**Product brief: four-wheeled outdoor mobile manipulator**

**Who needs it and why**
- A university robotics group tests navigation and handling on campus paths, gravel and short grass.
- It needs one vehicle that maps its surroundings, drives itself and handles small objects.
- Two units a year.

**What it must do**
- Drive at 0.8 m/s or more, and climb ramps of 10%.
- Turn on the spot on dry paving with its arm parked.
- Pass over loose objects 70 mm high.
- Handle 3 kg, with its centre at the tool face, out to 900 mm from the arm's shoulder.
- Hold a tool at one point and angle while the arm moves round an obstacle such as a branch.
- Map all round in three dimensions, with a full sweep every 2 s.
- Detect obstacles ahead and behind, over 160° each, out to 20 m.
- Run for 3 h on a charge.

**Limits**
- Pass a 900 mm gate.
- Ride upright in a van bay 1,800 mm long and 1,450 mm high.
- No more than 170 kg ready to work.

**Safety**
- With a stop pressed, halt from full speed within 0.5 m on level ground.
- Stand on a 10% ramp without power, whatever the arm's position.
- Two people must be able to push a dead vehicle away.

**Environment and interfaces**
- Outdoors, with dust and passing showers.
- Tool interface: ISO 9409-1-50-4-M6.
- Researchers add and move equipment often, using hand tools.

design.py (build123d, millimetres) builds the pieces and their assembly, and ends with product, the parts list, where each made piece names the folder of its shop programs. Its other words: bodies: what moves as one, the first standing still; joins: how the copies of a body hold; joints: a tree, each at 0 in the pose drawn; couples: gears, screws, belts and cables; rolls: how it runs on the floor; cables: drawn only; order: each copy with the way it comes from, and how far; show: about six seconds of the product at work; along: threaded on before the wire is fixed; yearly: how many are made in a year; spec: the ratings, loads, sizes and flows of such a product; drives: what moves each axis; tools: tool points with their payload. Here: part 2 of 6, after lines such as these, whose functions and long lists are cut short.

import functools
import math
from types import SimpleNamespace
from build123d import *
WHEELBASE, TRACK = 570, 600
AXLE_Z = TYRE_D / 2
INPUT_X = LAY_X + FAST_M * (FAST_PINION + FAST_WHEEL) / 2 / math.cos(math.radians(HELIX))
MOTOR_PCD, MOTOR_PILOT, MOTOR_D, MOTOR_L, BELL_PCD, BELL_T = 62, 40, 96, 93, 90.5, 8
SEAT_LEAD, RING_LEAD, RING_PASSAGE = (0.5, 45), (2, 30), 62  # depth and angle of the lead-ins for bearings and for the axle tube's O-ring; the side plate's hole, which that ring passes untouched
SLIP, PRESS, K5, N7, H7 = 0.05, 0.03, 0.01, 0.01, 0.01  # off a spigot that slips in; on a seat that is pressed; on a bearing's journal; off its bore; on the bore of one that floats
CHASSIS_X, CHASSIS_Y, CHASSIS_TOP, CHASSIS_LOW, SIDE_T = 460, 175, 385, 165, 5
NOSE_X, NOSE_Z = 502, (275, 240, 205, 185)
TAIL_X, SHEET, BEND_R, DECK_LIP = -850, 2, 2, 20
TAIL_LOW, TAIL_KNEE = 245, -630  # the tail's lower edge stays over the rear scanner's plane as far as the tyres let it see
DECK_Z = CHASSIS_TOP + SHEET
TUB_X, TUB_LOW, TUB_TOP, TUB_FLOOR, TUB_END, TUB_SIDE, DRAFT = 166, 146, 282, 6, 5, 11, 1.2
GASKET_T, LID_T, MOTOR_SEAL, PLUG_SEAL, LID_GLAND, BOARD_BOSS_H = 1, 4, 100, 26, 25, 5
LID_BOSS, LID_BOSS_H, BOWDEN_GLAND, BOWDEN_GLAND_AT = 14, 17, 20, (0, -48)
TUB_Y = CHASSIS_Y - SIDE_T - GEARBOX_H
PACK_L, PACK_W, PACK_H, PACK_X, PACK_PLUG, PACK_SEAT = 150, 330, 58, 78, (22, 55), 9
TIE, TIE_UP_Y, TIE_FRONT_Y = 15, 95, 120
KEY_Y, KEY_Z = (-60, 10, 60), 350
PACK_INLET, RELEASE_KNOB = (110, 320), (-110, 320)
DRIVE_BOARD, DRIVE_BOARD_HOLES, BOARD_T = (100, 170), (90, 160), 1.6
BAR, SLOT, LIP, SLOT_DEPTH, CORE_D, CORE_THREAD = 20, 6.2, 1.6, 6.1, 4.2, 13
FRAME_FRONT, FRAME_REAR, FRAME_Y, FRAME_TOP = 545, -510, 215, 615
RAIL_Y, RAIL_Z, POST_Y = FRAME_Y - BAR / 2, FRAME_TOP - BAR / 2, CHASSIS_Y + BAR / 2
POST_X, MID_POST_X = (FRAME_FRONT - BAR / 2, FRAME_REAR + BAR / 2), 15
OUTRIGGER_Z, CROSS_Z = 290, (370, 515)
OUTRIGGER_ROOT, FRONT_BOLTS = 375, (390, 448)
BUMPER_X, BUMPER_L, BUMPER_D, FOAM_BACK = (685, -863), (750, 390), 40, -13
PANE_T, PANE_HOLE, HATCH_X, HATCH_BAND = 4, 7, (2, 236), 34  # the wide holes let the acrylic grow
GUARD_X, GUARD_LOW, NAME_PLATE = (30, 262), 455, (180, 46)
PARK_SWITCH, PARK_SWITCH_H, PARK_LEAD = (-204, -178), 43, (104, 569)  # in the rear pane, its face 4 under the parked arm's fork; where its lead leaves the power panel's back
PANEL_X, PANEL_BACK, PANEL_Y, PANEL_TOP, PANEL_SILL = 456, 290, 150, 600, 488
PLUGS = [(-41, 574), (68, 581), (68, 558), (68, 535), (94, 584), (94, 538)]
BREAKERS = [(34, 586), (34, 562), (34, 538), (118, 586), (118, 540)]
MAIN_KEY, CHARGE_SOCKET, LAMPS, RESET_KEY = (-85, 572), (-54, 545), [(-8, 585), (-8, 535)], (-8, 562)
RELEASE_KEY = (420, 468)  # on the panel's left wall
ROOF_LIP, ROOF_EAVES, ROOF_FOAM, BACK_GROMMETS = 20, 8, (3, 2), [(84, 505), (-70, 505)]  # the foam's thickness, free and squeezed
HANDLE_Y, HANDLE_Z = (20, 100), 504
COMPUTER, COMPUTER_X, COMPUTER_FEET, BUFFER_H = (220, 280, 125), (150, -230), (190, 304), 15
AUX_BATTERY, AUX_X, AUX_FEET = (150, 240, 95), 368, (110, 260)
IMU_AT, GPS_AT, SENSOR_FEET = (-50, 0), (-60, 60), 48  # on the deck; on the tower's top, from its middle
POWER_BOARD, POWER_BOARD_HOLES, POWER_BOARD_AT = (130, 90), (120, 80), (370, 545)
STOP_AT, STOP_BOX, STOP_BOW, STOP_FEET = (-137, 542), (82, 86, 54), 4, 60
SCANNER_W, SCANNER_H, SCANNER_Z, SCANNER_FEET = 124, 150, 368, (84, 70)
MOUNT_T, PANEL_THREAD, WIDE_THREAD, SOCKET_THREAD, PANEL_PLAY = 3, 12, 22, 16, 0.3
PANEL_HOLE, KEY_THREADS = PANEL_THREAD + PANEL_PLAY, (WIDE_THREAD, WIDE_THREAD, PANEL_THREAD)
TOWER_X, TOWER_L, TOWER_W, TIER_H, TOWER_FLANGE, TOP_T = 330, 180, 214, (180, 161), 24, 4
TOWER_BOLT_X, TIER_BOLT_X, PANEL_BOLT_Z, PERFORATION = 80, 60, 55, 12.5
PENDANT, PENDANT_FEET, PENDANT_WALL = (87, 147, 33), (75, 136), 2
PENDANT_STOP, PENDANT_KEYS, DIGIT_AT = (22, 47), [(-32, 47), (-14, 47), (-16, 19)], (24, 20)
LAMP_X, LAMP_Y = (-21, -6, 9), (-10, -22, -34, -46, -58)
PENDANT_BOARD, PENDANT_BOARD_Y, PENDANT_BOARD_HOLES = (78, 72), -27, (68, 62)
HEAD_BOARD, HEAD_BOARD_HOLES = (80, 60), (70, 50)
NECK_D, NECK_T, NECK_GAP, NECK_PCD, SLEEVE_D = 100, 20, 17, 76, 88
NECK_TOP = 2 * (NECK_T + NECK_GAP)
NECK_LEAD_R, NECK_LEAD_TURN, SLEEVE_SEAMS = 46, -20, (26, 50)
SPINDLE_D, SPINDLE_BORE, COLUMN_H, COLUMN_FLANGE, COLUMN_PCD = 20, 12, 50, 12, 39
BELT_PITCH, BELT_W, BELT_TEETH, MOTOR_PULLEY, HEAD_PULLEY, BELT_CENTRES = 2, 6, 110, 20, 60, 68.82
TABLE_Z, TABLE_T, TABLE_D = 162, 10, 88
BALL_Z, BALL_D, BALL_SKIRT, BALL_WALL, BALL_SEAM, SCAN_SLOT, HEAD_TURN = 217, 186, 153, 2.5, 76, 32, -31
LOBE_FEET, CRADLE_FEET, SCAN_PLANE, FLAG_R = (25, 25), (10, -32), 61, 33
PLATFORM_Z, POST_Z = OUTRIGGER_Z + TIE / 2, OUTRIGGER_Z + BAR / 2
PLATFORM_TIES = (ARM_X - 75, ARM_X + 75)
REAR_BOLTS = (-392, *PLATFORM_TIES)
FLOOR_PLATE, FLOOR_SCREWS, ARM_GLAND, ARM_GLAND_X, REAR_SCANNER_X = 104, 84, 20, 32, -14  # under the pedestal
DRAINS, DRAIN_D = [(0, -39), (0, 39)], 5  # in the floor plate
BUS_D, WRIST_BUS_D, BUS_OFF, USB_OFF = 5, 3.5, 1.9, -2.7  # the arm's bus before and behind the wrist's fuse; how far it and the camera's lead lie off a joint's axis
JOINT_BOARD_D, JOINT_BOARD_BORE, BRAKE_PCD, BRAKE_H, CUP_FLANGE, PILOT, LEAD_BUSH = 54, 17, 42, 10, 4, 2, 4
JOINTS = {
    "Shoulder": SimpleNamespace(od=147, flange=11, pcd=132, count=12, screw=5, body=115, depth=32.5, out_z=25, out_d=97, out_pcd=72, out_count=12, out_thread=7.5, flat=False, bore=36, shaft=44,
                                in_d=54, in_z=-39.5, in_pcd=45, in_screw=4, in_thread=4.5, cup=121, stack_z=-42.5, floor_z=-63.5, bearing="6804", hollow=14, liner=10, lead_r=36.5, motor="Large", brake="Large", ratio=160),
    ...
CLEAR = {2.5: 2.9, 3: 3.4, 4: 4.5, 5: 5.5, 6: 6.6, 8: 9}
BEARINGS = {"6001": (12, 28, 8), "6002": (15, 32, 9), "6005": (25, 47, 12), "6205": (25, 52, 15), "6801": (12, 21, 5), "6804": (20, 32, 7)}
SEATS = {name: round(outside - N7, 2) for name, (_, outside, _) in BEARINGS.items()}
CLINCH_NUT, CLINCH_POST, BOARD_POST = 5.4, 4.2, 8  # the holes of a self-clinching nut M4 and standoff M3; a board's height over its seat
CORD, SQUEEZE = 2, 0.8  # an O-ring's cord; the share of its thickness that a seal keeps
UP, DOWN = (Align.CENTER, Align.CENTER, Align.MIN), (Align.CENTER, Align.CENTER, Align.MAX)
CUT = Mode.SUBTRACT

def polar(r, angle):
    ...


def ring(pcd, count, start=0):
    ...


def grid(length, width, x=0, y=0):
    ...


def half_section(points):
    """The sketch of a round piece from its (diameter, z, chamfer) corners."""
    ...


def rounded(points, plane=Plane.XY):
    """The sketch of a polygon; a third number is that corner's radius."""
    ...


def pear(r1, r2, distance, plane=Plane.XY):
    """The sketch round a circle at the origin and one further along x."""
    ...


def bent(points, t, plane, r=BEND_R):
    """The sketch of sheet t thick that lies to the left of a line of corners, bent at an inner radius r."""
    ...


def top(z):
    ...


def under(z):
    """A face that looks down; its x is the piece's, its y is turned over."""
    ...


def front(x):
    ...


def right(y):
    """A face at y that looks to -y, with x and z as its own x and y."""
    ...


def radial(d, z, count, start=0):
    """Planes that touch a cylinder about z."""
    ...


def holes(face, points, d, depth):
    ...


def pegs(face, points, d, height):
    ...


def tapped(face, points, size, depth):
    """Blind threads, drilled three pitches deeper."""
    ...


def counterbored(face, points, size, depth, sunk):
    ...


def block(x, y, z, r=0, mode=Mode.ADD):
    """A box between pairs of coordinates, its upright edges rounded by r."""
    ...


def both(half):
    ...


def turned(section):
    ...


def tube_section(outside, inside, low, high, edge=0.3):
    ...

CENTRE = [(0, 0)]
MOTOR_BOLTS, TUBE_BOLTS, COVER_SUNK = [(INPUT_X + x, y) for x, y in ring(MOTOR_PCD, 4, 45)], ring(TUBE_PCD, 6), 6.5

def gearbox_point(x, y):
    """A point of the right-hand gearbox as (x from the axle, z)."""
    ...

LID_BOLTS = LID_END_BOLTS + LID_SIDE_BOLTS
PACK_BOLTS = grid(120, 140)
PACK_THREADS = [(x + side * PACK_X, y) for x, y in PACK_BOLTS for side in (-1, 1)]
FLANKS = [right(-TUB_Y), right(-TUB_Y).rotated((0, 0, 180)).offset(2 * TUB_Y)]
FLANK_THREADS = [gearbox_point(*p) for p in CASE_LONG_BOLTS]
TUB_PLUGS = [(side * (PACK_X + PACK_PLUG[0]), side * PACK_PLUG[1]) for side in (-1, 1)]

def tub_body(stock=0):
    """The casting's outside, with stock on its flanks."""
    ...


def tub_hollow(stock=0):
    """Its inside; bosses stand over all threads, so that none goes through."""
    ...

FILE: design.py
def make_drive_housing():
    with BuildPart() as tub:
        add(tub_body())
        add(tub_hollow(1), mode=CUT)
        block(both(2 * TUB_X), both(TUB_Y), (TUB_LOW, TUB_TOP), mode=Mode.INTERSECT)
        for face in FLANKS:
            holes(face, [gearbox_point(INPUT_X, 0)], MOTOR_D + 2, TUB_SIDE + 1)
            holes(face, [gearbox_point(INPUT_X, 0)], MOTOR_SEAL + 2 * CORD, CORD * SQUEEZE)
            tapped(face, FLANK_THREADS, 5, 9)
        tapped(top(TUB_TOP), LID_BOLTS, 4, 10)
        tapped(under(TUB_LOW), PACK_THREADS, 5, 7.5)
        holes(top(TUB_LOW + TUB_FLOOR), TUB_PLUGS, 24, TUB_FLOOR)
        tapped(top(TUB_LOW + TUB_FLOOR + BOARD_BOSS_H), grid(*DRIVE_BOARD_HOLES), 3, 7)
    return tub.part


def make_lid_gasket():
    with BuildPart() as gasket:
        block(both(TUB_X + 3), both(TUB_Y - 0.2), (0, GASKET_T), 6)
        block(both(TUB_X - 8), both(TUB_Y - 5.2 - LID_BOSS / 2), (0, GASKET_T), 6, CUT)
        holes(top(GASKET_T), LID_BOLTS, CLEAR[4], GASKET_T)
    return gasket.part


def make_housing_lid():
    with BuildPart() as lid:
        block(both(TUB_X + 3), both(TUB_Y - 0.2), (0, LID_T), 6)
        holes(top(LID_T), LID_BOLTS, CLEAR[4], LID_T)
        holes(top(LID_T), CENTRE, LID_GLAND + PANEL_PLAY, LID_T)
        holes(top(LID_T), [BOWDEN_GLAND_AT], BOWDEN_GLAND + PANEL_PLAY, LID_T)
    return lid.part


GLAND_WAYS, BOWDEN_WAYS, GLAND_H = [(place, 4) for place in ring(11, 6)] + [((0, 0), 5)], [(place, 3) for place in ring(7, 3)], 30
ARM_WAYS = {"bus": ((0, 2.6), 5), "can": ((2.8, -2.6), 3), "usb": ((-2.8, -2.6), 3)}  # place in the gland, diameter
YOKE_WAYS = [((BUS_OFF, 0), BUS_D), ((USB_OFF, 0), 3)]


def make_gland(thread, ways):
    with BuildPart() as gland:
        revolve(half_section([(0, -10), (thread, -10, 0.8), (thread, 0), (thread + 5, 0), (thread + 5, GLAND_H, 4), (0, GLAND_H)]), Axis.Z)
        extrude(rounded(ring((thread + 5.1) / math.cos(math.pi / 6), 6), top(1)), 6)
        for place, d in ways:
            holes(top(GLAND_H), [place], d, GLAND_H + 10)
    return gland.part


def make_traction_battery():
    """Its top lies on z = 0, its sloping nose looks to +x."""
    with BuildPart() as pack:
        extrude(rounded([(-PACK_L / 2, 0), (-PACK_L / 2, -PACK_H, 6), (PACK_L / 2 - 28, -PACK_H, 20), (PACK_L / 2, -18, 10), (PACK_L / 2, 0)], Plane.XZ), PACK_W / 2, both=True)
        holes(top(0), PACK_BOLTS, 7.2, PACK_H)  # for the sleeves that take the screws' preload
        holes(top(-PACK_SEAT), PACK_BOLTS, 16, PACK_H)
        holes(top(0), [PACK_PLUG], PLUG_SEAL + 2.7 * CORD, CORD * SQUEEZE)  # the seal's groove
        pegs(top(-CORD * SQUEEZE), [PACK_PLUG], PLUG_SEAL, CORD * SQUEEZE)
        pegs(top(0), [PACK_PLUG], 23, 14)
    return pack.part


UPPER_TIE = (CHASSIS_X - SHEET - TIE / 2, CHASSIS_TOP - TIE / 2)
NOSE_TIE = (NOSE_X - SHEET - TIE / 2, (NOSE_Z[1] + NOSE_Z[2]) / 2)
TIES = [*((side * x, z) for side in (1, -1) for x, z in (UPPER_TIE, NOSE_TIE)), (MID_POST_X, UPPER_TIE[1])]
NOSE_LINE = [(NOSE_X - 24, NOSE_Z[3]), (NOSE_X, NOSE_Z[2]), (NOSE_X, NOSE_Z[1]), (CHASSIS_X, NOSE_Z[0]), (CHASSIS_X, CHASSIS_TOP)]


def make_side_plate():
    """Drawn flat, with the robot's z as its y."""
    outline = [(CHASSIS_X - 10, CHASSIS_LOW, 10), *((*p, 4) for p in NOSE_LINE[1:4]), (CHASSIS_X, CHASSIS_TOP, 1), (-CHASSIS_X, CHASSIS_TOP, 1), (-CHASSIS_X - 10, PLATFORM_Z, 8), (TAIL_X, PLATFORM_Z, 2),
               (TAIL_X, TAIL_LOW, 10), (TAIL_KNEE, TAIL_LOW, 40), (-NOSE_X, CHASSIS_LOW, 30)]
    with BuildPart() as plate:
        extrude(rounded(outline), SIDE_T)
        for x in both(WHEELBASE / 2):
            holes(top(SIDE_T), [(x, AXLE_Z)], RING_PASSAGE, SIDE_T)
            holes(top(SIDE_T), [(x + u, z) for u, z in (gearbox_point(*p) for p in TUBE_BOLTS)], CLEAR[6], SIDE_T)
        holes(top(SIDE_T), TIES + [(x, OUTRIGGER_Z) for x in PLATFORM_TIES], CLEAR[5], SIDE_T)
        holes(top(SIDE_T), [(x, OUTRIGGER_Z) for x in FRONT_BOLTS + REAR_BOLTS[:1]], 5, SIDE_T)
        block(both(120), (200, 345), (0, SIDE_T), 25, CUT)
    return plate.part


def make_tie_bar():
    """Along z; its y is the robot's up."""
    half = CHASSIS_Y - SIDE_T
    with BuildPart() as bar:
        Box(TIE, TIE, 2 * half)
        tapped(top(half), CENTRE, 5, 13)
        tapped(under(-half), CENTRE, 5, 13)
        holes(right(-TIE / 2), [(0, z) for z in both(TIE_UP_Y)], 5, TIE)
        holes(front(TIE / 2), [(0, z) for z in both(TIE_FRONT_Y)], 5, TIE)
    return bar.part


END_BOLTS = [(x, y, z) for x, z in ((CHASSIS_X, UPPER_TIE[1]), (NOSE_X, NOSE_TIE[1])) for y in both(TIE_FRONT_Y)]


def make_end_plate():
    with BuildPart() as plate:
        extrude(bent(NOSE_LINE, SHEET, Plane.XZ), CHASSIS_Y - SIDE_T - 0.5, both=True)
        for x, y, z in END_BOLTS:
            holes(front(x), [(y, z)], CLEAR[5], SHEET)
        for y, thread in zip(KEY_Y, KEY_THREADS):
            holes(front(CHASSIS_X), [(y, KEY_Z)], thread + PANEL_PLAY, SHEET)
        holes(front(CHASSIS_X), [RELEASE_KNOB], PANEL_HOLE, SHEET)
        holes(front(CHASSIS_X), [PACK_INLET], SOCKET_THREAD + PANEL_PLAY, SHEET)
    return plate.part


def tray(half_x, half_y, depth, short):
    """Sheet on z = 0 with four flanges that rise to depth, each ending short of the corners."""
    for plane, half, other in ((Plane.XZ, half_x, half_y), (Plane.YZ, half_y, half_x)):
        extrude(bent([(-half, depth), (-half, 0), (half, 0), (half, depth)], SHEET, plane), other - short, both=True)


DECK_BOLTS = [(x, y) for x in both(UPPER_TIE[0]) for y in both(TIE_UP_Y)]
PANEL_FEET = grid(120, 2 * PANEL_Y + 24, (PANEL_X + PANEL_BACK) / 2)
SENSOR_HOLES = ring(SENSOR_FEET, 2, 90)
SENSOR_BOLTS = [(IMU_AT[0] + x, IMU_AT[1] + y) for x, y in SENSOR_HOLES]
DECK_NUTS = PANEL_FEET + SENSOR_BOLTS + grid(*AUX_FEET, AUX_X) + [p for x in COMPUTER_X for p in grid(*COMPUTER_FEET, x)]
DECK_GROMMETS = [(276, 0), (-380, 0), (273, 84)]  # the last is for the stop leads alone
DECK_X, DECK_Y = CHASSIS_X + 4 + SHEET, CHASSIS_Y + 4 + SHEET  # its lips clear the screw heads


def make_deck():
    """Drawn upside down."""
    with BuildPart() as deck:
        tray(DECK_X, DECK_Y, DECK_LIP, 6)
        holes(under(0), DECK_BOLTS + [(MID_POST_X, y) for y in both(TIE_UP_Y)], CLEAR[5], SHEET)
        holes(under(0), DECK_NUTS, CLINCH_NUT, SHEET)
        holes(under(0), DECK_GROMMETS, 20, SHEET)
    return deck.part


# ---------------------------------------------------------------- frame and bumpers

def bar_outline():
    """20 x 20 profile with four slots for slot-6 nuts."""
    h = BAR / 2
    half = [(h, h - 0.8), (h, SLOT / 2), (h - LIP, SLOT / 2), (h - LIP, 5.3), (6.25, 5.3), (h - SLOT_DEPTH, 2.95)]
    side = [(x, -y) for x, y in half] + half[::-1]
    return [p for turn in (lambda x, y: (x, y), lambda x, y: (-y, x), lambda x, y: (-x, -y), lambda x, y: (y, -x)) for p in (turn(*q) for q in side)]


def outrigger(end, beneath):
    """It is bolted to the side plate from outside, and its post from beneath."""
    bolts = (FRONT_BOLTS, REAR_BOLTS)[end]
    return abs(BUMPER_X[end]) - BAR / 2 - OUTRIGGER_ROOT, [(abs(x) - OUTRIGGER_ROOT, 0) for x in bolts] + [(abs(POST_X[end]) - OUTRIGGER_ROOT, beneath)], [], [1]


TOWER_BARS = [TOWER_X + x for x in both(TOWER_BOLT_X)]
# name: length, counterbored holes, plain holes, tapped ends. A hole has its place along the bar and the side, in degrees, from which its screw comes
BARS = {
    "Top rail": (FRAME_FRONT - FRAME_REAR, [(x - FRAME_REAR, 0) for x in POST_X], [(x - FRAME_REAR, 90) for x in TOWER_BARS], []),
    "Corner post": (FRAME_TOP - POST_Z, [(z - POST_Z, 0) for z in CROSS_Z], [(RAIL_Z - POST_Z, 0)], [0]),
    "Middle post": (FRAME_TOP - DECK_Z - 2 * BAR, [], [], [0]),
    "Short crossbar": (2 * CHASSIS_Y, [], [], [0, 1]),
    "Long crossbar": (2 * FRAME_Y, [(FRAME_Y + y, side) for half, side in ((RAIL_Y, 0), (TIE_UP_Y, 180)) for y in both(half)], [], []),
    "Front left outrigger": outrigger(0, 270),
    "Front right outrigger": outrigger(0, 90),
    "Rear left outrigger": outrigger(1, 90),
    "Rear right outrigger": outrigger(1, 270),
    "Front bumper bar": (BUMPER_L[0], [(BUMPER_L[0] / 2 + y, 0) for y in both(POST_Y)], [], [0, 1]),
    "Rear bumper bar": (BUMPER_L[1], [(BUMPER_L[1] / 2 + y, 0) for y in both(POST_Y)], [], []),
}


def make_bar(name):
    """Screw heads bear on the slot's floor, over the solid core, and not on its lips."""
    length, sunk, plain, ends = BARS[name]
    with BuildPart() as bar:
        extrude(rounded(bar_outline()), length)
        Hole(CORE_D / 2)
        for z, side in sunk:
            counterbored(radial(BAR, z, 1, side)[0], CENTRE, 5, BAR, SLOT_DEPTH)
        for z, side in plain:
            holes(radial(BAR, z, 1, side)[0], CENTRE, CLEAR[5], BAR)
        for end in ends:
            holes(top(length) if end else under(0), CENTRE, 5, CORE_THREAD)
    return bar.part


def make_end_cap():
    """Its ribbed peg, 0.5 tight over the ribs, is drawn plain"""
    with BuildPart() as cap:
        block(both(BAR / 2), both(BAR / 2), (0, 3), 1.5)
        pegs(under(0), CENTRE, CORE_D + 0.1, 5)
    return cap.part


BRACKET, BRACKET_HOLE = 28, 17


def make_corner_bracket():
    """Its legs lie along x and y from the corner."""
    with BuildPart() as bracket:
        extrude(rounded([(0, 0), (BRACKET, 0), (BRACKET, 3), (3, BRACKET), (0, BRACKET)]), 9, both=True)
        block((3, BRACKET), (3, BRACKET), both(7), mode=CUT)
        holes(right(0), [(BRACKET_HOLE, 0)], CLEAR[5], 3)
        holes(front(3), [(BRACKET_HOLE, 0)], CLEAR[5], 3)
    return bracket.part


def foam_outline():
    """Round, with a channel for the bar."""
    h, mouth = BAR / 2, math.degrees(math.acos(FOAM_BACK / (BUMPER_D / 2)))
    half = [(FOAM_BACK, h + 0.1), (h, h + 0.1)]
    return [polar(BUMPER_D / 2, mouth * (k / 20 - 1)) for k in range(41)] + half + [(x, -y) for x, y in half[::-1]]


def make_bumper_foam(name):
    outline = foam_outline()
    with BuildPart() as foam:
        Cylinder(BUMPER_D / 2, BARS[name][0], align=UP)
        extrude(rounded([(-BUMPER_D, BUMPER_D), (FOAM_BACK, BUMPER_D), *outline[41:], (FOAM_BACK, -BUMPER_D), (-BUMPER_D, -BUMPER_D)]), BARS[name][0], mode=CUT)
    return foam.part


def make_bumper_cap():
    with BuildPart() as cap:
        Cylinder(BUMPER_D / 2 + 3, 12, align=UP)
        fillet(cap.edges().sort_by(Axis.Z)[-1], 5)
        holes(top(12), CENTRE, CLEAR[5], 12)
        holes(top(12), CENTRE, 11, 6)
    return cap.part


PANE_BOLTS = [(x, y) for x in (FRAME_REAR + 45, -40) for y in both(RAIL_Y)]
HATCH_BOLTS = [(x, y) for x in (HATCH_X[0] + 55, HATCH_X[1] - 25) for y in both(RAIL_Y)]
GUARD_BOLTS = [(GUARD_X[0] + 30, RAIL_Z), (GUARD_X[1] - 40, RAIL_Z)]


def make_plate(x, y, t, bolts, d=CLEAR[5], r=3):
    with BuildPart() as plate:
        block(x, y, (0, t), r)
        if bolts:
            holes(top(t), bolts, d, t)
    return plate.part


def make_rear_pane():
    with BuildPart() as pane:
        add(make_plate((FRAME_REAR, HATCH_X[0] - 2), both(FRAME_Y), PANE_T, PANE_BOLTS, PANE_HOLE))
        holes(top(PANE_T), [PARK_SWITCH], PANEL_HOLE, PANE_T)
    return pane.part


def make_hatch_pane():
    return make_plate(HATCH_X, both(FRAME_Y), PANE_T, HATCH_BOLTS, PANE_HOLE)


def make_hatch_frame():
    with BuildPart() as frame:
        add(make_plate(HATCH_X, both(FRAME_Y), SHEET, HATCH_BOLTS, PANE_HOLE))
        block((HATCH_X[0] + HATCH_BAND, HATCH_X[1] - HATCH_BAND), both(FRAME_Y - HATCH_BAND), (0, SHEET), 2, CUT)
    return frame.part


def make_side_guard():
    return make_plate(GUARD_X, (GUARD_LOW, FRAME_TOP - 1), PANE_T, GUARD_BOLTS, PANE_HOLE)


def make_name_plate():
    return make_plate(both(NAME_PLATE[0] / 2), both(NAME_PLATE[1] / 2), 1, [], r=1)


# ---------------------------------------------------------------- equipment in the frame

# piece: its places and its thread
PANEL_PARTS = {"Panel socket": (PLUGS, PANEL_THREAD), "Circuit breaker": (BREAKERS[:-1], PANEL_THREAD), "Arm breaker": (BREAKERS[-1:], PANEL_THREAD), "Key switch": ([MAIN_KEY], WIDE_THREAD),
               "Charge socket": ([CHARGE_SOCKET], SOCKET_THREAD), "Green lamp": (LAMPS, PANEL_THREAD), "Reset button": ([RESET_KEY], PANEL_THREAD)}

ROOF_BOLTS = [(x, y) for x in (305, 367, 429) for y in both(PANEL_Y - 11)]
BACK_BOLTS, BACK_X = [(PANEL_BACK + 8, z) for z in (430, 560)], PANEL_BACK - SHEET - BEND_R


def make_power_panel():
    inner = PANEL_X - SHEET - BEND_R
    with BuildPart() as panel:
        extrude(bent([(PANEL_BACK, -PANEL_Y), (PANEL_X, -PANEL_Y), (PANEL_X, PANEL_Y), (PANEL_BACK, PANEL_Y)], SHEET, top(DECK_Z + 4)), PANEL_TOP - DECK_Z - 8)
        extrude(bent([(PANEL_X, PANEL_TOP - 10), (PANEL_X, PANEL_TOP), (PANEL_X - 18, PANEL_TOP)], SHEET, Plane.XZ), PANEL_Y - 7, both=True)
        for foot in ([(PANEL_Y - SHEET, DECK_Z + 10), (PANEL_Y - SHEET, DECK_Z), (PANEL_Y + 21, DECK_Z)], [(-PANEL_Y - 21, DECK_Z), (SHEET - PANEL_Y, DECK_Z), (SHEET - PANEL_Y, DECK_Z + 10)]):
            extrude(bent(foot, SHEET, front(PANEL_BACK)), inner - 3 - PANEL_BACK)
        for lip in ([(PANEL_Y, PANEL_TOP - 10), (PANEL_Y, PANEL_TOP), (PANEL_Y - ROOF_LIP, PANEL_TOP)], [(ROOF_LIP - PANEL_Y, PANEL_TOP), (-PANEL_Y, PANEL_TOP), (-PANEL_Y, PANEL_TOP - 10)]):
            extrude(bent(lip, SHEET, front(PANEL_BACK)), PANEL_X - 19 - PANEL_BACK)
        holes(top(PANEL_TOP), ROOF_BOLTS, CLINCH_NUT, SHEET)
        for y in (-PANEL_Y, PANEL_Y - SHEET):
            holes(right(y), BACK_BOLTS, CLINCH_NUT, SHEET)
        block((inner - 3, PANEL_X), both(PANEL_Y), (DECK_Z + 4, PANEL_SILL), mode=CUT)  # the battery shows here
        for places, thread in PANEL_PARTS.values():
            holes(front(PANEL_X), places, thread + PANEL_PLAY, SHEET)
        holes(front(PANEL_X), [(y, HANDLE_Z) for y in HANDLE_Y], CLEAR[4], SHEET)
        holes(top(DECK_Z + SHEET), PANEL_FEET, CLEAR[4], SHEET)
        holes(right(PANEL_Y - SHEET), grid(*POWER_BOARD_HOLES, *POWER_BOARD_AT), CLINCH_POST, SHEET)
        holes(right(PANEL_Y - SHEET), [RELEASE_KEY], PANEL_HOLE, SHEET)
    return panel.part


def make_panel_back():
    """It shuts the panel's back, and its flanges lap over the side walls."""
    y, low = PANEL_Y + SHEET, DECK_Z + 5
    with BuildPart() as wall:
        extrude(bent([(BACK_X + ROOF_LIP, y), (BACK_X, y), (BACK_X, -y), (BACK_X + ROOF_LIP, -y)], SHEET, top(low)), PANEL_TOP - 4 - low)
        extrude(bent([(BACK_X + ROOF_LIP, PANEL_TOP), (BACK_X, PANEL_TOP), (BACK_X, PANEL_TOP - 10)], SHEET, Plane.XZ), PANEL_Y - ROOF_LIP - 1, both=True)
        holes(right(-y), BACK_BOLTS, CLEAR[4], 2 * y)
        holes(front(BACK_X + SHEET), BACK_GROMMETS, 20, SHEET)
        holes(front(BACK_X + SHEET), [PARK_LEAD], 7, SHEET)
    return wall.part


def make_roof_gasket():
    with BuildPart() as gasket:
        add(make_plate((BACK_X, PANEL_X), both(PANEL_Y), ROOF_FOAM[0], ROOF_BOLTS, CLEAR[4]))
        block((BACK_X + ROOF_LIP, PANEL_X - 18), both(PANEL_Y - ROOF_LIP), (0, ROOF_FOAM[0]), 3, CUT)
    return gasket.part


def make_panel_roof():
    """Clear, with eaves all round. The room under it breathes by the battery's opening, below the board."""
    return make_plate((BACK_X - ROOF_EAVES / 2, PANEL_X + ROOF_EAVES), both(PANEL_Y + ROOF_EAVES), PANE_T, ROOF_BOLTS)


def panel_part(front_section, thread=PANEL_THREAD):
    """A fitting whose threaded shank goes through a panel at z = 0; its terminals are left off"""
    revolve(half_section([(0, -12), (thread, -12, 0.5), (thread, 0), *front_section]), Axis.Z)


def make_panel_nut(thread):
    with BuildPart() as nut:
        Cylinder(thread / 2 + 2, 3, align=UP)
        Hole(thread / 2)
    return nut.part


def make_socket():
    with BuildPart() as socket:
        panel_part([(16, 0), (16, 3), (19, 3), (19, 15, 1), (12, 15), (12, 6), (0, 6)])
        block((5, 7), both(1), (6, 15), mode=CUT)  # the plug's keyway
    return socket.part


def make_plug():
    with BuildPart() as plug:
        revolve(half_section([(0, 6), (12, 6, 0.5), (12, 15), (16, 15), (15, 30), (10, 38), (7, 54), (0, 54)]), Axis.Z)
        block((5, 6.8), both(0.9), (7, 15))
    return plug.part


def make_breaker():
    with BuildPart() as breaker:
        panel_part([(15, 0), (15, 3, 0.5), (9, 3), (9, 8), (7, 26, 1.5), (0, 26)])
    return breaker.part


def make_key_switch():
    with BuildPart() as switch:
        panel_part([(28, 0), (26, 7, 1), (17, 7), (17, 9, 0.5), (0, 9)], WIDE_THREAD)
        block(both(0.8), both(4), (4, 9), mode=CUT)
    return switch.part


def make_charge_socket(poles):
    """Its contacts are sleeves, sunk in an insulator."""
    with BuildPart() as socket:
        panel_part([(25, 0), (25, 4), (21, 4), (21, 14, 0.6), (17, 14), (17, 6), (14, 6), (14, 11, 0.5), (0, 11)], SOCKET_THREAD)
        holes(top(11), ring(8, poles), 1.6, 9)
        block((6, 8), both(1), (6, 11), mode=CUT)  # the plug's keyway
    return socket.part


def make_lamp():
    with BuildPart() as lamp:
        panel_part([(14.5, 0), (14.5, 2), (10, 2), (10, 7, 2.5), (0, 7)])
    return lamp.part


def make_release_knob():
    """Pulled and given a quarter turn, it holds both brakes of a drive unit open; it is drawn as one"""
    with BuildPart() as knob:
        panel_part([(17, 0), (17, 4, 0.5), (8, 4), (8, 16), (24, 20), (24, 27, 2), (0, 27)])
    return knob.part


def make_lit_button():
    with BuildPart() as button:
        panel_part([(26, 0), (26, 5, 1), (20, 5), (20, 10, 1.5), (0, 10)], WIDE_THREAD)
    return button.part


def make_park_switch():
    """A proximity switch; it senses at its top."""
    with BuildPart() as switch:
        panel_part([(19, 0), (19, 4, 0.5), (PANEL_THREAD, 4), (PANEL_THREAD, PARK_SWITCH_H, 0.5), (0, PARK_SWITCH_H)])
    return switch.part


def make_handle():
    span = HANDLE_Y[1] - HANDLE_Y[0]
    with BuildPart() as handle:
        extrude(bent([(span / 2 + 4, 0), (span / 2 + 4, 30), (-span / 2 - 4, 30), (-span / 2 - 4, 0)], 8, Plane.XZ, 4), 5, both=True)
        holes(under(0), ring(span, 2), 4, 10)
    return handle.part


def make_aux_battery():
    length, width, height = AUX_BATTERY
    with BuildPart() as battery:
        block(both(length / 2), both(width / 2), (0, height), 5)
        block(both(length / 2 - 10), both(AUX_FEET[1] / 2 + 8), (0, 4), 4)
        holes(top(4), grid(*AUX_FEET), CLEAR[4], 4)
        block((-62, -42), both(16), (height, height + 12), 2)  # keyed power socket
    return battery.part


def make_computer():
    length, width, height = COMPUTER
    with BuildPart() as computer:
        block(both(length / 2), both(width / 2), (0, height), 10)
        block(both(length / 2 - 5), both(COMPUTER_FEET[1] / 2 + 8), (0, 2), 4)
        holes(top(2), grid(*COMPUTER_FEET), CLEAR[4], 2)
        with Locations((0, 0, height)), GridLocations(1, 16, 1, 16):
            Box(length, 10, 14, align=DOWN, mode=CUT)
        with Locations((-length / 2, 0, 45), (length / 2, 0, 45)), GridLocations(1, 30, 1, 5):
            Box(16, 16, 13, mode=CUT)  # network, USB and supply sockets
    return computer.part


def make_buffer(d, height):
    """A rubber mount with an M4 stud below and an M4 thread above."""
    with BuildPart() as buffer:
        Cylinder(d / 2, height, align=UP)
        pegs(under(0), CENTRE, 4, 10)
        holes(top(height), CENTRE, 4, 7)
    return buffer.part


def make_sensor_box(height):
    with BuildPart() as box:
        block(both(21), both(18), (0, height), 4)
        block(both(21), both(SENSOR_FEET / 2 + 6), (0, 3), 4)
        holes(top(3), SENSOR_HOLES, CLEAR[4], 3)
        pegs(front(21), [(0, 12)], 10, 6)
    return box.part


ROUTER_X, ROUTER_FEET, RECEIVER_X, RECEIVER_FEET, AERIAL_X = 322, 50, 486, 56, 300
RECEIVER_LEADS, RECEIVER_LEAD_Z = (-72, -85), 19


def make_router():
    """It hangs by a flange on the rail's inner face, which is z = 0."""
    with BuildPart() as router:
        block(both(40), (-125, -16), (0, 24), 5)
        block(both(36), (-20, 9), (0, MOUNT_T), 3)
        holes(top(MOUNT_T), ring(ROUTER_FEET, 2), CLEAR[5], MOUNT_T)
        with Locations((0, -75, 0)), GridLocations(1, 9, 1, 6):
            Box(50, 3, 3, mode=CUT)
    return router.part


def make_aerial_bracket():
    with BuildPart() as bracket:
        extrude(bent([(-12, 0), (16, 0), (16, 26)], MOUNT_T, Plane.XZ, MOUNT_T), 10, both=True)
        holes(top(MOUNT_T), CENTRE, CLEAR[5], MOUNT_T)
        holes(front(16), [(0, 16)], PANEL_HOLE, MOUNT_T)
    return bracket.part


def make_router_aerial():
    """Its stub runs along z to a knuckle; the rod stands along y."""
    with BuildPart() as aerial:
        revolve(half_section([(0, -6), (PANEL_THREAD, -6, 0.5), (PANEL_THREAD, 0), (19, 0), (19, 8, 1), (11, 8), (11, 40), (0, 40)]), Axis.Z)
        revolve(Plane((0, 0, 40), (1, 0, 0), (0, 1, 0)) * half_section([(0, -9), (13, -9, 2), (13, 20), (8.5, 62), (6.5, 64), (5.5, 104, 1.2), (0, 104)]), Axis((0, 0, 40), (0, 1, 0)))
    return aerial.part


def make_stop_receiver():
    """Its back lies on the rail's outer face, which is z = 0."""
    with BuildPart() as box:
        block(both(41), (-92, 12), (0, 38), 5)
        fillet(box.faces().sort_by(Axis.Z)[-1].edges(), 4)
        block(both(43), (-98, -92), (0, 40), 2)
        block(both(38), (-112, -98), (2, 35), 5)
        with Locations((0, -30, 38)):
            Box(18, 5, 2, mode=CUT)
        holes(top(38), ring(RECEIVER_FEET, 2), CLEAR[5], 38)
        holes(top(38), ring(RECEIVER_FEET, 2), 11, 38 - MOUNT_T)
        pegs(right(-112), [(-20, 18), (20, 18)], 18, 16)
        pegs(back(-41), [(y, -RECEIVER_LEAD_Z) for y in RECEIVER_LEADS], 10, 6)
        for x in (-16, 0, 16):  # ribs
            block((x - 1.5, x + 1.5), (-88, -40), (38, 39))
        revolve(Plane((6, 12, 19), (1, 0, 0), (0, 1, 0)) * half_section([(0, 0), (12, 0), (12, 14), (8, 40), (4.5, 70), (4.5, 156), (7, 156), (7, 168, 1.5), (0, 168)]), Axis((6, 0, 19), (0, 1, 0)))
    return box.part


STOP_BOLTS = [(x, CROSS_Z[1] - STOP_AT[1]) for x in both(STOP_FEET / 2 - 8)]


def stop_box(z0, z1, inset=0, mode=Mode.ADD):
    """Its upper and lower sides are bowed."""
    x, y = STOP_BOX[0] / 2 - inset, STOP_BOX[1] / 2 - inset
    bows = [Edge.make_three_point_arc((-x, s * (y - STOP_BOW), z0), (0, s * y, z0), (x, s * (y - STOP_BOW), z0)) for s in (-1, 1)]
    face = Face(Wire([*bows, *(Edge.make_line((u, STOP_BOW - y, z0), (u, y - STOP_BOW, z0)) for u in both(x))]))
    extrude(face.fillet_2d(4, face.vertices()), z1 - z0, (0, 0, 1), mode=mode)


def stop_parting(mode):
    """Base and lid meet along a wave."""
    h = STOP_BOX[1] / 2 + 1
    wave = Edge.make_spline([(-50, y, z) for y, z in ((-h, 24), (-h / 2, 27), (0, 32), (h / 2, 27), (h, 24))])
    extrude(Face(Wire([wave, *Wire.make_polygon([(-50, h, 24), (-50, h, 70), (-50, -h, 70), (-50, -h, 24)], False).edges()])), 100, (1, 0, 0), mode=mode)


def make_stop_base():
    with BuildPart() as base:
        stop_box(0, STOP_BOX[2])
        stop_parting(CUT)
        stop_box(MOUNT_T, 40, 4, CUT)
        holes(top(MOUNT_T), STOP_BOLTS, CLEAR[5], MOUNT_T)
        holes(right(-STOP_BOX[1] / 2), [(0, 14)], 8, 4)
    return base.part


def make_stop_lid():
    with BuildPart() as lid:
        stop_box(0, STOP_BOX[2])
        fillet(lid.faces().sort_by(Axis.Z)[-1].edges(), 3)
        stop_parting(Mode.INTERSECT)
        stop_box(0, STOP_BOX[2] - 4, 4, CUT)
        corners = grid(STOP_BOX[0] - 15, STOP_BOX[1] - 21)
        holes(top(STOP_BOX[2]), corners, 6, 2.5)
        pegs(top(STOP_BOX[2] - 2.5), corners, 5, 2)  # the heads of its captive screws
        for x, y in corners:
            block((x - 2.5, x + 2.5), (y - 0.4, y + 0.4), (STOP_BOX[2] - 1.5, STOP_BOX[2]), mode=CUT)
        pegs(top(STOP_BOX[2]), CENTRE, 31, 16)
        block(both(15), both(20), (12, STOP_BOX[2] - 4))  # two normally closed contacts
    return lid.part


def make_stop_head():
    z = STOP_BOX[2] + 16
    return turned([(0, z), (30, z), (40, z + 7), (40, z + 14), (33, z + 26, 2), (0, z + 27.5)])


def d_shape(r, z, centre=80):
    return rounded([(0, -r, 4), (centre + r, -r, r - 0.1), (centre + r, r, r - 0.1), (0, r, 4)], top(z))

def make_scanner():
    """A horizontal laser scanner; its back is x = 0."""
    r = SCANNER_W / 2
    with BuildPart() as scanner:
        loft([d_shape(r - 12, 0), d_shape(r - 3, 26)], ruled=True)
        extrude(d_shape(r - 1, 26), 32)
        block((0, 34), both(r - 3), (58, 114), 4)
        extrude(d_shape(r, 114), 12)
        for side in (-1, 1):  # the hood's ledges beside the window
            block((2, 98), sorted((side * (r - 15), side * (r + 1))), (106, 116), 7)
        loft([d_shape(r - 4, 126), d_shape(r - 7, 142), d_shape(r - 14, SCANNER_H)], ruled=True)
        extrude(rounded([(20, SCANNER_H + 1), (150, SCANNER_H - 13), (150, SCANNER_H + 1)], Plane.XZ), r, both=True, mode=CUT)
        block((10, 38), (-r, 2 - r), (34, 48), mode=CUT)
        holes(Plane((0, 0, SCANNER_H / 2), (0, 1, 0), (-1, 0, 0)), grid(*SCANNER_FEET), 5, 10)
    return scanner.part


def make_scanner_window():
    with BuildPart() as window, Locations((80, 0, 58)):
        Cone(41, 45, 56, align=UP)
    return window.part


SCANNER_MOUNT_BOLTS = [(y, z) for y in both(SCANNER_W / 2 + 9) for z in CROSS_Z]
FLOOR_BOLTS, REAR_SCANNER_FEET = grid(FLOOR_SCREWS, FLOOR_SCREWS), grid(40, 40, REAR_SCANNER_X)


def make_front_scanner_plate():
    return make_plate(both(SCANNER_W / 2 + 18), (CROSS_Z[0] - BAR / 2, CROSS_Z[1] + BAR / 2), MOUNT_T, SCANNER_MOUNT_BOLTS + grid(*SCANNER_FEET, 0, SCANNER_Z + SCANNER_H / 2))


def make_rear_scanner_plate():
    """It shuts the pedestal's foot, and two holes drain and air that. The scanner hangs from it between the side plates."""
    with BuildPart() as plate:
        add(make_plate(both(FLOOR_PLATE / 2), both(FLOOR_PLATE / 2), MOUNT_T, FLOOR_BOLTS, CLEAR[4], 6))
        holes(top(MOUNT_T), REAR_SCANNER_FEET, CLEAR[3], MOUNT_T)
        holes(top(MOUNT_T), [(ARM_GLAND_X, 0)], ARM_GLAND + PANEL_PLAY, MOUNT_T)
        holes(top(MOUNT_T), DRAINS, DRAIN_D, MOUNT_T)
    return plate.part


# ---------------------------------------------------------------- tower and pendant

FLANGE_HOLE = TOWER_W / 2 - TIE_UP_Y


def tower_nuts(height):
    """The inner faces of a side's upper and upright flanges, with the places of their nuts."""
    return [(right(height / 2 - SHEET), [(x, FLANGE_HOLE) for x in both(TIER_BOLT_X)]),
            *((Plane((s * (SHEET - TOWER_L / 2), 0, 0), (0, s, 0), (s, 0, 0)), [(y, FLANGE_HOLE) for y in both(PANEL_BOLT_Z)]) for s in (-1, 1))]


def tower_side(height, foot_x, foot_d):
    """A tray with its outer face on z = 0 and its y up."""
    tray(TOWER_L / 2, height / 2, TOWER_FLANGE, 4.5)
    holes(right(-height / 2), [(x, FLANGE_HOLE) for x in both(foot_x)], foot_d, SHEET)
    for face, points in tower_nuts(height):
        holes(face, points, CLINCH_NUT, SHEET)


def make_lower_tier_side():
    with BuildPart() as side:
        tower_side(TIER_H[0], TOWER_BOLT_X, CLEAR[5])
        holes(right(TIER_H[0] / 2 - SHEET), [(x, FLANGE_HOLE) for x in both(TOWER_BOLT_X)], 6, SHEET)  # for the driver of the feet's screws
    return side.part


def make_upper_tier_side():
    with BuildPart() as side:
        tower_side(TIER_H[1], TIER_BOLT_X, CLEAR[4])
        block(both(TOWER_L / 2 - 12), both(TIER_H[1] / 2 - 21), (0, SHEET), 3, CUT)
        holes(top(SHEET), [(k * PERFORATION, y) for k in range(-6, 7) for y in both(PENDANT_FEET[1] / 2)], CLEAR[3], SHEET)
        holes(top(SHEET), [((k + 0.5) * PERFORATION, y) for k in range(-6, 6) for y in both(PENDANT_FEET[1] / 2 - 2)], 6.5, SHEET)
    return side.part


def make_tower_panel(tier):
    return make_plate(both(TOWER_W / 2), both(TIER_H[tier] / 2 - 0.4), SHEET, grid(2 * TIE_UP_Y, 2 * PANEL_BOLT_Z), CLEAR[4], 1)


def make_tower_badge():
    return make_plate(both(64), both(55), 1, [], r=1)


TOP_GROMMET, GPS_GROMMET, RING_GROMMET, NECK_LEAD = (-70, -45), (GPS_AT[0], 16), (-46, -46), polar(NECK_LEAD_R, NECK_LEAD_TURN)  # all lie beside the board
GPS_BOLTS = [(GPS_AT[0] + y, GPS_AT[1] - x) for x, y in SENSOR_HOLES]


def make_tower_top():
    with BuildPart() as plate:
        add(make_plate(both(TOWER_L / 2 + SHEET), both(TOWER_W / 2), TOP_T, grid(2 * TIER_BOLT_X, 2 * TIE_UP_Y), CLEAR[4]))
        holes(top(TOP_T), ring(NECK_PCD, 4), CLEAR[5], TOP_T)
        holes(top(TOP_T), grid(*HEAD_BOARD_HOLES), CLINCH_POST, TOP_T)
        holes(top(TOP_T), [TOP_GROMMET, GPS_GROMMET, RING_GROMMET], 14, TOP_T)
        holes(top(TOP_T), GPS_BOLTS, CLINCH_NUT, TOP_T)
        holes(top(TOP_T), [NECK_LEAD], 7, TOP_T)
    return plate.part


PENDANT_LID_Z, PENDANT_BOARD_Z, GUARD_AT = PENDANT[2] - PENDANT_WALL, 22, (2, 17)
PENDANT_LAMPS = [(x, y) for x in LAMP_X for y in LAMP_Y]
PENDANT_SIDE_SCREW = [(0, 14)]


def make_pendant_case():
    half_x, half_y = PENDANT[0] / 2, PENDANT[1] / 2
    with BuildPart() as case:
        block(both(half_x), both(half_y), (0, PENDANT_LID_Z), 5)
        block(both(half_x - PENDANT_WALL), both(half_y - PENDANT_WALL), (PENDANT_WALL, PENDANT_LID_Z), 3, CUT)
        pegs(top(0), grid(*PENDANT_FEET), 9, PENDANT_LID_Z)
        pegs(top(0), grid(*PENDANT_BOARD_HOLES, 0, PENDANT_BOARD_Y), 6.5, PENDANT_BOARD_Z)
        holes(top(PENDANT_LID_Z), grid(*PENDANT_FEET), 2.3, PENDANT_LID_Z)
        holes(top(PENDANT_BOARD_Z), grid(*PENDANT_BOARD_HOLES, 0, PENDANT_BOARD_Y), 2.3, 10)
        holes(right(half_y - PENDANT_WALL), [GUARD_AT], PANEL_HOLE, PENDANT_WALL)
        pegs(front(half_x - 10), PENDANT_SIDE_SCREW, 6.5, 9)
        holes(front(half_x), PENDANT_SIDE_SCREW, 2.3, 10)
    return case.part


def make_pendant_lid():
    with BuildPart() as lid:
        block(both(PENDANT[0] / 2), both(PENDANT[1] / 2), (0, PENDANT_WALL), 5)
        face = top(PENDANT_WALL)
        holes(face, grid(*PENDANT_FEET), CLEAR[3], PENDANT_WALL)
        holes(face, PENDANT_KEYS, PANEL_HOLE, PENDANT_WALL)
        holes(face, [PENDANT_STOP], 16.3, PENDANT_WALL)
        holes(face, PENDANT_LAMPS, 3 + PANEL_PLAY, PENDANT_WALL)
        block((DIGIT_AT[0] - 5.8, DIGIT_AT[0] + 5.8), (DIGIT_AT[1] - 9, DIGIT_AT[1] + 9), (0, PENDANT_WALL), mode=CUT)
    return lid.part


def make_square_key():
    with BuildPart() as key:
        panel_part([(0, 0)])
        block(both(8), both(9), (0, 4), 1)
        block(both(6.5), both(7.5), (4, 8), 1)
    return key.part


def make_pendant_stop():
    with BuildPart() as stop:
        panel_part([(0, 0)], 16)
        revolve(half_section([(0, 0), (18, 0), (18, 9), (27, 11), (27, 17), (20, 22), (0, 23.5)]), Axis.Z)
    return stop.part


def make_legend_plate():
    return make_plate(both(17), both(17), 1, CENTRE, 16.3, 1)


def make_digit():
    with BuildPart() as digit:
        block(both(5.5), both(8.7), (-7, 0))
        block(both(7), both(9.8), (0, 1))
        for x, y, w, h in [(0, y, 5, 1.2) for y in (-6.5, 0, 6.5)] + [(*p, 1.2, 5) for p in grid(7, 6.5)]:
            block((x - w / 2, x + w / 2), (y - h / 2, y + h / 2), (0.7, 1), mode=CUT)
    return digit.part


def make_light_pipe():
    return turned([(0, -7.5), (3, -7.5, 0.3), (3, 0), (5, 0), (5, 2.2, 1.2), (0, 2.2)])


SPIRAL_R, SPIRAL_TURN = 70, 42


def make_spiral_guard():
    with BuildPart() as guard:
        panel_part([(19, 0), (19, 20, 1.5), (0, 20)])
        bend = Axis((-SPIRAL_R, 0, 20), (0, -1, 0))
        revolve(top(20) * Face(Wire.make_circle(6)), bend, SPIRAL_TURN)
        for k in range(7):
            revolve((top(20) * Face(Wire.make_circle(9 - k / 4))).rotate(bend, 6 * k + 2), bend, 3.5)
        holes(top(20), CENTRE, 8, 32)
        revolve(top(20) * Face(Wire.make_circle(4)), bend, SPIRAL_TURN, mode=CUT)
    return guard.part


# ---------------------------------------------------------------- spinning head

COLUMN_TOP = NECK_TOP + COLUMN_H
HEAD_BEARING_Z, PULLEY_Z = (NECK_TOP + 6, COLUMN_TOP - 7), COLUMN_TOP + 5
TABLE_TOP, TABLE_HUB = TABLE_Z + TABLE_T, 12
SLIP_RING_FEET, FLAG_SWITCH_FEET, GEARHEAD_PCD = ring(35, 3, 45), [(FLAG_R, y) for y in both(10)], 22
NECK_SPACER = tube_section(12, CLEAR[5], 0, NECK_GAP)
NECK_DISC = tube_section(NECK_D, 24, 0, NECK_T, 0.8)
COLUMN = [(28, NECK_TOP, 0.3), (SLEEVE_D - 4.4, NECK_TOP, 0.5), (SLEEVE_D - 4.4, NECK_TOP + COLUMN_FLANGE, 0.5), (46, NECK_TOP + COLUMN_FLANGE), (46, COLUMN_TOP, 0.3), (SEATS["6804"], COLUMN_TOP, 0.3), (SEATS["6804"], HEAD_BEARING_Z[0]), (28, HEAD_BEARING_Z[0])]
BEARING_SPACER = tube_section(31.9, 28, HEAD_BEARING_Z[0] + 7, HEAD_BEARING_Z[1])
CLIP_Z = HEAD_BEARING_Z[0] - 1.3
SPINDLE = [(SPINDLE_BORE, NECK_TOP + 2, 0.5), (SPINDLE_D + K5, NECK_TOP + 2, 0.5), (SPINDLE_D + K5, COLUMN_TOP), (23, COLUMN_TOP), (23, PULLEY_Z), (SPINDLE_D - 0.03, PULLEY_Z), (SPINDLE_D - 0.03, TABLE_Z), (16.97, TABLE_Z),
           (16.97, TABLE_TOP + TABLE_HUB, 0.5), (SPINDLE_BORE, TABLE_TOP + TABLE_HUB, 0.5)]
TURNTABLE = [(17, TABLE_Z, 0.3), (TABLE_D, TABLE_Z, 0.5), (TABLE_D, TABLE_TOP, 0.5), (30, TABLE_TOP), (30, TABLE_TOP + TABLE_HUB, 0.5), (17, TABLE_TOP + TABLE_HUB, 0.3)]
LOBE_BOLTS, CRADLE_BOLTS = grid(2 * LOBE_FEET[0], 2 * LOBE_FEET[1]), [(x, CRADLE_FEET[1]) for x in both(CRADLE_FEET[0])]
HEAD_SCANNER_FEET = grid(40, 40, 0, BALL_Z)


def make_neck_disc():
    with BuildPart() as disc:
        revolve(half_section(NECK_DISC), Axis.Z)
        holes(top(NECK_T), ring(NECK_PCD, 4), CLEAR[5], NECK_T)
        holes(top(NECK_T), [NECK_LEAD], 4.5, NECK_T)
        tapped(under(0), [(x, -y) for x, y in SLIP_RING_FEET], 3, 7)
    return disc.part


def make_column():
    with BuildPart() as column:
        revolve(half_section(COLUMN), Axis.Z)
        holes(top(NECK_TOP + COLUMN_FLANGE), ring(NECK_PCD, 4), 5, COLUMN_FLANGE)
        tapped(top(COLUMN_TOP), ring(COLUMN_PCD, 4, 45), 3, 7)
        for face in radial(SLEEVE_D - 4.4, NECK_TOP + COLUMN_FLANGE / 2, 2, 135):
            tapped(face, CENTRE, 3, 7)
    return column.part


def make_spindle():
    with BuildPart() as spindle:
        revolve(half_section(SPINDLE), Axis.Z)
        revolve(half_section(tube_section(SPINDLE_D + 2, 19, CLIP_Z, HEAD_BEARING_Z[0], 0.01)), Axis.Z, mode=CUT)  # DIN 471 groove
    return spindle.part


def make_motor_plate():
    with BuildPart() as plate:
        extrude(rounded([(FLAG_R + 6, -15, 3), (FLAG_R + 6, 15, 3), (12, 24, 8), (-20, 24, 8), (-BELT_CENTRES - 16, 15, 10), (-BELT_CENTRES - 16, -15, 10), (-20, -24, 8), (12, -24, 8)]), MOUNT_T)
        holes(top(MOUNT_T), CENTRE, 27, MOUNT_T)
        holes(top(MOUNT_T), ring(COLUMN_PCD, 4, 45), CLEAR[3], MOUNT_T)
        holes(top(MOUNT_T), FLAG_SWITCH_FEET, 3, MOUNT_T)
        with BuildSketch(), Locations((-BELT_CENTRES, 0)):  # slots, to tighten the belt
            SlotCenterToCenter(1.6, 12.4)
            with Locations(*ring(GEARHEAD_PCD, 2, 90)):
                SlotCenterToCenter(1.6, CLEAR[3])
        extrude(amount=MOUNT_T, mode=CUT)
    return plate.part


def make_gear_motor():
    with BuildPart() as motor:
        revolve(half_section([(0, -82), (26, -82, 1), (26, -66), (27.4, -66), (27.4, -27), (28, -27), (28, 0, 0.5), (12, 0), (12, 2), (6.2, 2), (6.2, -8), (0, -8)]), Axis.Z)
        holes(top(0), ring(GEARHEAD_PCD, 2, 90), 3, 6)
        block(both(5), (-17, -10), (-80, -70))  # keyed socket for motor and encoder
    return motor.part


def make_gear_motor_shaft():
    return turned([(0, -7.8), (6, -7.8), (6, 21, 0.4), (0, 21)])


def pulley_r(teeth):
    return teeth * BELT_PITCH / 2 / math.pi


def make_pulley(teeth, bore, hub):
    r = pulley_r(teeth) - 0.254
    with BuildPart() as pulley:
        revolve(half_section([(bore, 0), (hub, 0), (hub, 7), (2 * r + 4, 7), (2 * r + 4, 8), (2 * r, 8), (2 * r, 15), (2 * r + 4, 15), (2 * r + 4, 16), (bore, 16)]), Axis.Z)
        with BuildSketch(top(8)), PolarLocations(r, teeth):
            Polygon((0.3, 0.75), (-0.78, 0.5), (-0.78, -0.5), (0.3, -0.75), align=None)
        extrude(amount=7, mode=CUT)
        holes(front(hub / 2), [(0, 3.5)], 3, hub / 2)
    return pulley.part


BELT_LEAN = math.asin((pulley_r(HEAD_PULLEY) - pulley_r(MOTOR_PULLEY)) / BELT_CENTRES)
BELT_RUN = BELT_CENTRES * math.cos(BELT_LEAN)


def on_belt(s, h):
    """The point s along the loop, clockwise from the top of the large pulley, and h outside its pitch line."""
    r1, r2, a = pulley_r(HEAD_PULLEY), pulley_r(MOTOR_PULLEY), BELT_LEAN
    wrap = r2 * (math.pi - 2 * a)
    if s < BELT_RUN:
        return (r1 + h) * math.sin(a) + s * math.cos(a), (r1 + h) * math.cos(a) - s * math.sin(a)
    if (s := s - BELT_RUN) < wrap:
        x, y = polar(r2 + h, math.degrees(math.pi / 2 - a - s / r2))
        return BELT_CENTRES + x, y
    if (s := s - wrap) < BELT_RUN:
        return BELT_CENTRES + (r2 + h) * math.sin(a) - s * math.cos(a), -(r2 + h) * math.cos(a) - s * math.sin(a)
    return polar(r1 + h, math.degrees(a - math.pi / 2 - (s - BELT_RUN) / r1))


def make_belt():
    tooth = ((-0.55, -0.26), (-0.3, -0.95), (0.3, -0.95), (0.55, -0.26))
    inside = [on_belt((k + 0.5) * BELT_PITCH + u, h) for k in range(BELT_TEETH) for u, h in tooth]
    with BuildPart() as belt:
        extrude(pear(pulley_r(HEAD_PULLEY) + 0.38, pulley_r(MOTOR_PULLEY) + 0.38, BELT_CENTRES), BELT_W)
        extrude(rounded(inside), BELT_W, mode=CUT)
    return belt.part


def make_slip_ring():
    with BuildPart() as ring_:
        revolve(half_section([(0, -34), (22, -34, 1), (22, -3), (44, -3), (44, 0), (12.4, 0), (12.4, -20), (0, -20)]), Axis.Z)
        holes(top(0), SLIP_RING_FEET, CLEAR[3], 3)
    return ring_.part


def make_slip_ring_rotor():
    return turned([(5, -19.8), (SPINDLE_BORE - SLIP, -19.8), (SPINDLE_BORE - SLIP, NECK_T + 12, 0.5), (5, NECK_T + 12)])


def make_flag_switch():
    """A slotted optical switch; the flag passes along y."""
    with BuildPart() as switch:
        block(both(6), both(4), (0, 26))
        block(both(4), both(14), (0, 3), 2)
        block(both(2.5), both(4), (16, 26), mode=CUT)
        holes(top(3), [(0, y) for _, y in FLAG_SWITCH_FEET], CLEAR[3], 3)
    return switch.part


def make_neck_sleeve():
    with BuildPart() as sleeve:
        revolve(half_section(tube_section(SLEEVE_D, SLEEVE_D - 4, NECK_TOP + 0.5, TABLE_Z - 2)), Axis.Z)
        block((-SLEEVE_D, 0), both(24.5), (NECK_TOP, PULLEY_Z + 19), mode=CUT)  # for the motor's plate and the belt
        for z, height in ((NECK_TOP + 6, 18), (NECK_TOP + 28, 16), (NECK_TOP + 56, 18)):
            block(both(8), (-SLEEVE_D, 0), (z, z + height), mode=CUT)
        for z in SLEEVE_SEAMS:
            revolve(half_section(tube_section(SLEEVE_D + 2, SLEEVE_D - 1, NECK_TOP + z, NECK_TOP + z + 1.2, 0.1)), Axis.Z, mode=CUT)
        holes(radial(SLEEVE_D, NECK_TOP + COLUMN_FLANGE + 3, 1, NECK_LEAD_TURN)[0], CENTRE, 6, 4)  # for the zero switch's lead
        for face in radial(SLEEVE_D, NECK_TOP + COLUMN_FLANGE / 2, 2, 135):
            holes(face, CENTRE, CLEAR[3], 3)
    return sleeve.part


def make_turntable():
    with BuildPart() as table:
        revolve(half_section(TURNTABLE), Axis.Z)
        holes(top(TABLE_TOP), LOBE_BOLTS, CLEAR[3], TABLE_T)
        holes(top(TABLE_TOP), CRADLE_BOLTS, 4, TABLE_T)
        holes(top(TABLE_TOP), [(-FLAG_R, 0)], 3, TABLE_T)
        for face in radial(30, TABLE_TOP + TABLE_HUB / 2, 2):
            holes(face, CENTRE, 4, 8)
    return table.part


def make_cradle():
    back = -SCAN_PLANE - MOUNT_T
    with BuildPart() as cradle:
        extrude(bent([(back, BALL_Z + 27), (back, TABLE_TOP), (CRADLE_FEET[1] + 8, TABLE_TOP)], MOUNT_T, Plane.YZ, MOUNT_T), 18, both=True)
        block(both(27), (back, -SCAN_PLANE), (BALL_Z - 27, BALL_Z + 27))
        holes(top(TABLE_TOP + MOUNT_T), CRADLE_BOLTS, CLEAR[4], MOUNT_T)
        holes(right(back), HEAD_SCANNER_FEET, CLEAR[3], MOUNT_T)
    return cradle.part


def make_head_scanner():
    """60 x 60 x 87; it stands on z = 0 and scans at SCAN_PLANE."""
    with BuildPart() as scanner:
        block(both(30), both(30), (0, 42), 4)
        revolve(half_section([(0, 42), (56, 42), (47, 72), (0, 72)]), Axis.Z)
        block(both(28), both(28), (72, 87), 10)
        for face in radial(60, 9, 4):
            with Locations(face), GridLocations(1, 6, 1, 8):
                Box(14, 2, 3, mode=CUT)
        holes(under(0), grid(40, 40), 3, 7)
    return scanner.part


def make_lobe():
    """The half of the ball on the +y side of the scan slot."""
    r, gap = BALL_D / 2, SCAN_SLOT / 2
    with BuildPart() as lobe:
        with Locations((0, 0, BALL_Z)):
            Sphere(r)
        block(both(r), (gap, r + 1), (BALL_SKIRT, BALL_Z + r), mode=Mode.INTERSECT)
        with BuildPart(mode=CUT):
            with Locations((0, 0, BALL_Z)):
                Sphere(r - BALL_WALL)
            block(both(r), (gap + BALL_WALL, r), (BALL_SKIRT - 1, BALL_Z + r), mode=Mode.INTERSECT)
        with Locations(Location(right(BALL_SEAM)) * Pos(0, BALL_Z)):
            Torus(math.sqrt(r ** 2 - BALL_SEAM ** 2), 0.5, mode=CUT)
        for x in both(LOBE_FEET[0]):
            block((x - 5, x + 5), (gap, LOBE_FEET[1] + 5), (TABLE_TOP, TABLE_TOP + 10))
        block(both(31.5), (0, gap + BALL_WALL), (BALL_Z - 31.5, BALL_Z + 31.5), mode=CUT)
        block(both(19.5), (0, gap + BALL_WALL), (BALL_SKIRT, BALL_Z), mode=CUT)
        holes(right(gap), [(x, TABLE_TOP + 6) for x in both(TABLE_D / 2 + 14)], 5, BALL_WALL)
        holes(top(TABLE_TOP), CENTRE, TABLE_D + 4, TABLE_TOP - BALL_SKIRT + 1)
        holes(under(TABLE_TOP), [(x, -LOBE_FEET[1]) for x in both(LOBE_FEET[0])], 4, 7)
    return lobe.part


# ---------------------------------------------------------------- the arm's joints, four sizes

def cup_low(j):
    return j.floor_z - BEARINGS[j.bearing][2] - 1


def journal(j):
    return BEARINGS[j.bearing][0]


def stand_off(j):
    """From the face that carries a joint to its output face."""
    return CUP_FLANGE + j.out_z


def flange_bolts(j):
    return ring(j.pcd, j.count, 180 / j.count)


def output_bolts(j):
    return ring(j.out_pcd, j.out_count, 180 / j.out_count)


def shaft_end(j):
    """A stock unit's hollow shaft stands 1 proud of its output, a flat one's ends inside."""
    return j.out_z - 4 if j.flat else j.out_z + 1


def lead_way(j):
    """Where the motor's lead leaves the cup, outside the sweep of the rotor and its screws."""
    return polar(j.lead_r, 60)


def output_dowel(j):
    return [(j.out_pcd / 2, 0)]


BRAKE_BOLTS, BOARD_BOLTS, BRAKE_SUNK, BOARD_GAP, LINER_FLANGE = ring(BRAKE_PCD, 3, 90), ring(BRAKE_PCD, 3), 3.2, 4, 2.6
SHAFT_TAIL, LINER_TAIL = 2.7, 6.5  # how far they stand behind the brake


def make_reducer_housing(size):
    j = JOINTS[size]
    rim, recess = j.out_z - PILOT - 1, j.in_z + j.in_thread + 1.4
    with BuildPart() as case:
        revolve(half_section([(j.shaft + 0.6, -j.depth), (j.body, -j.depth, 0.8), (j.body, 0), (j.od, 0), (j.od, j.flange, 0.4), (j.body, j.flange), (j.body, rim, 0.8), (j.out_d + 0.6, rim), (j.out_d + 0.6, 2), (j.shaft + 0.6, 2)]), Axis.Z)
        if recess > -j.depth:
            holes(top(recess), CENTRE, j.in_d + 0.6, recess + j.depth)
        holes(top(j.flange), flange_bolts(j), CLEAR[j.screw], j.flange)
    return case.part
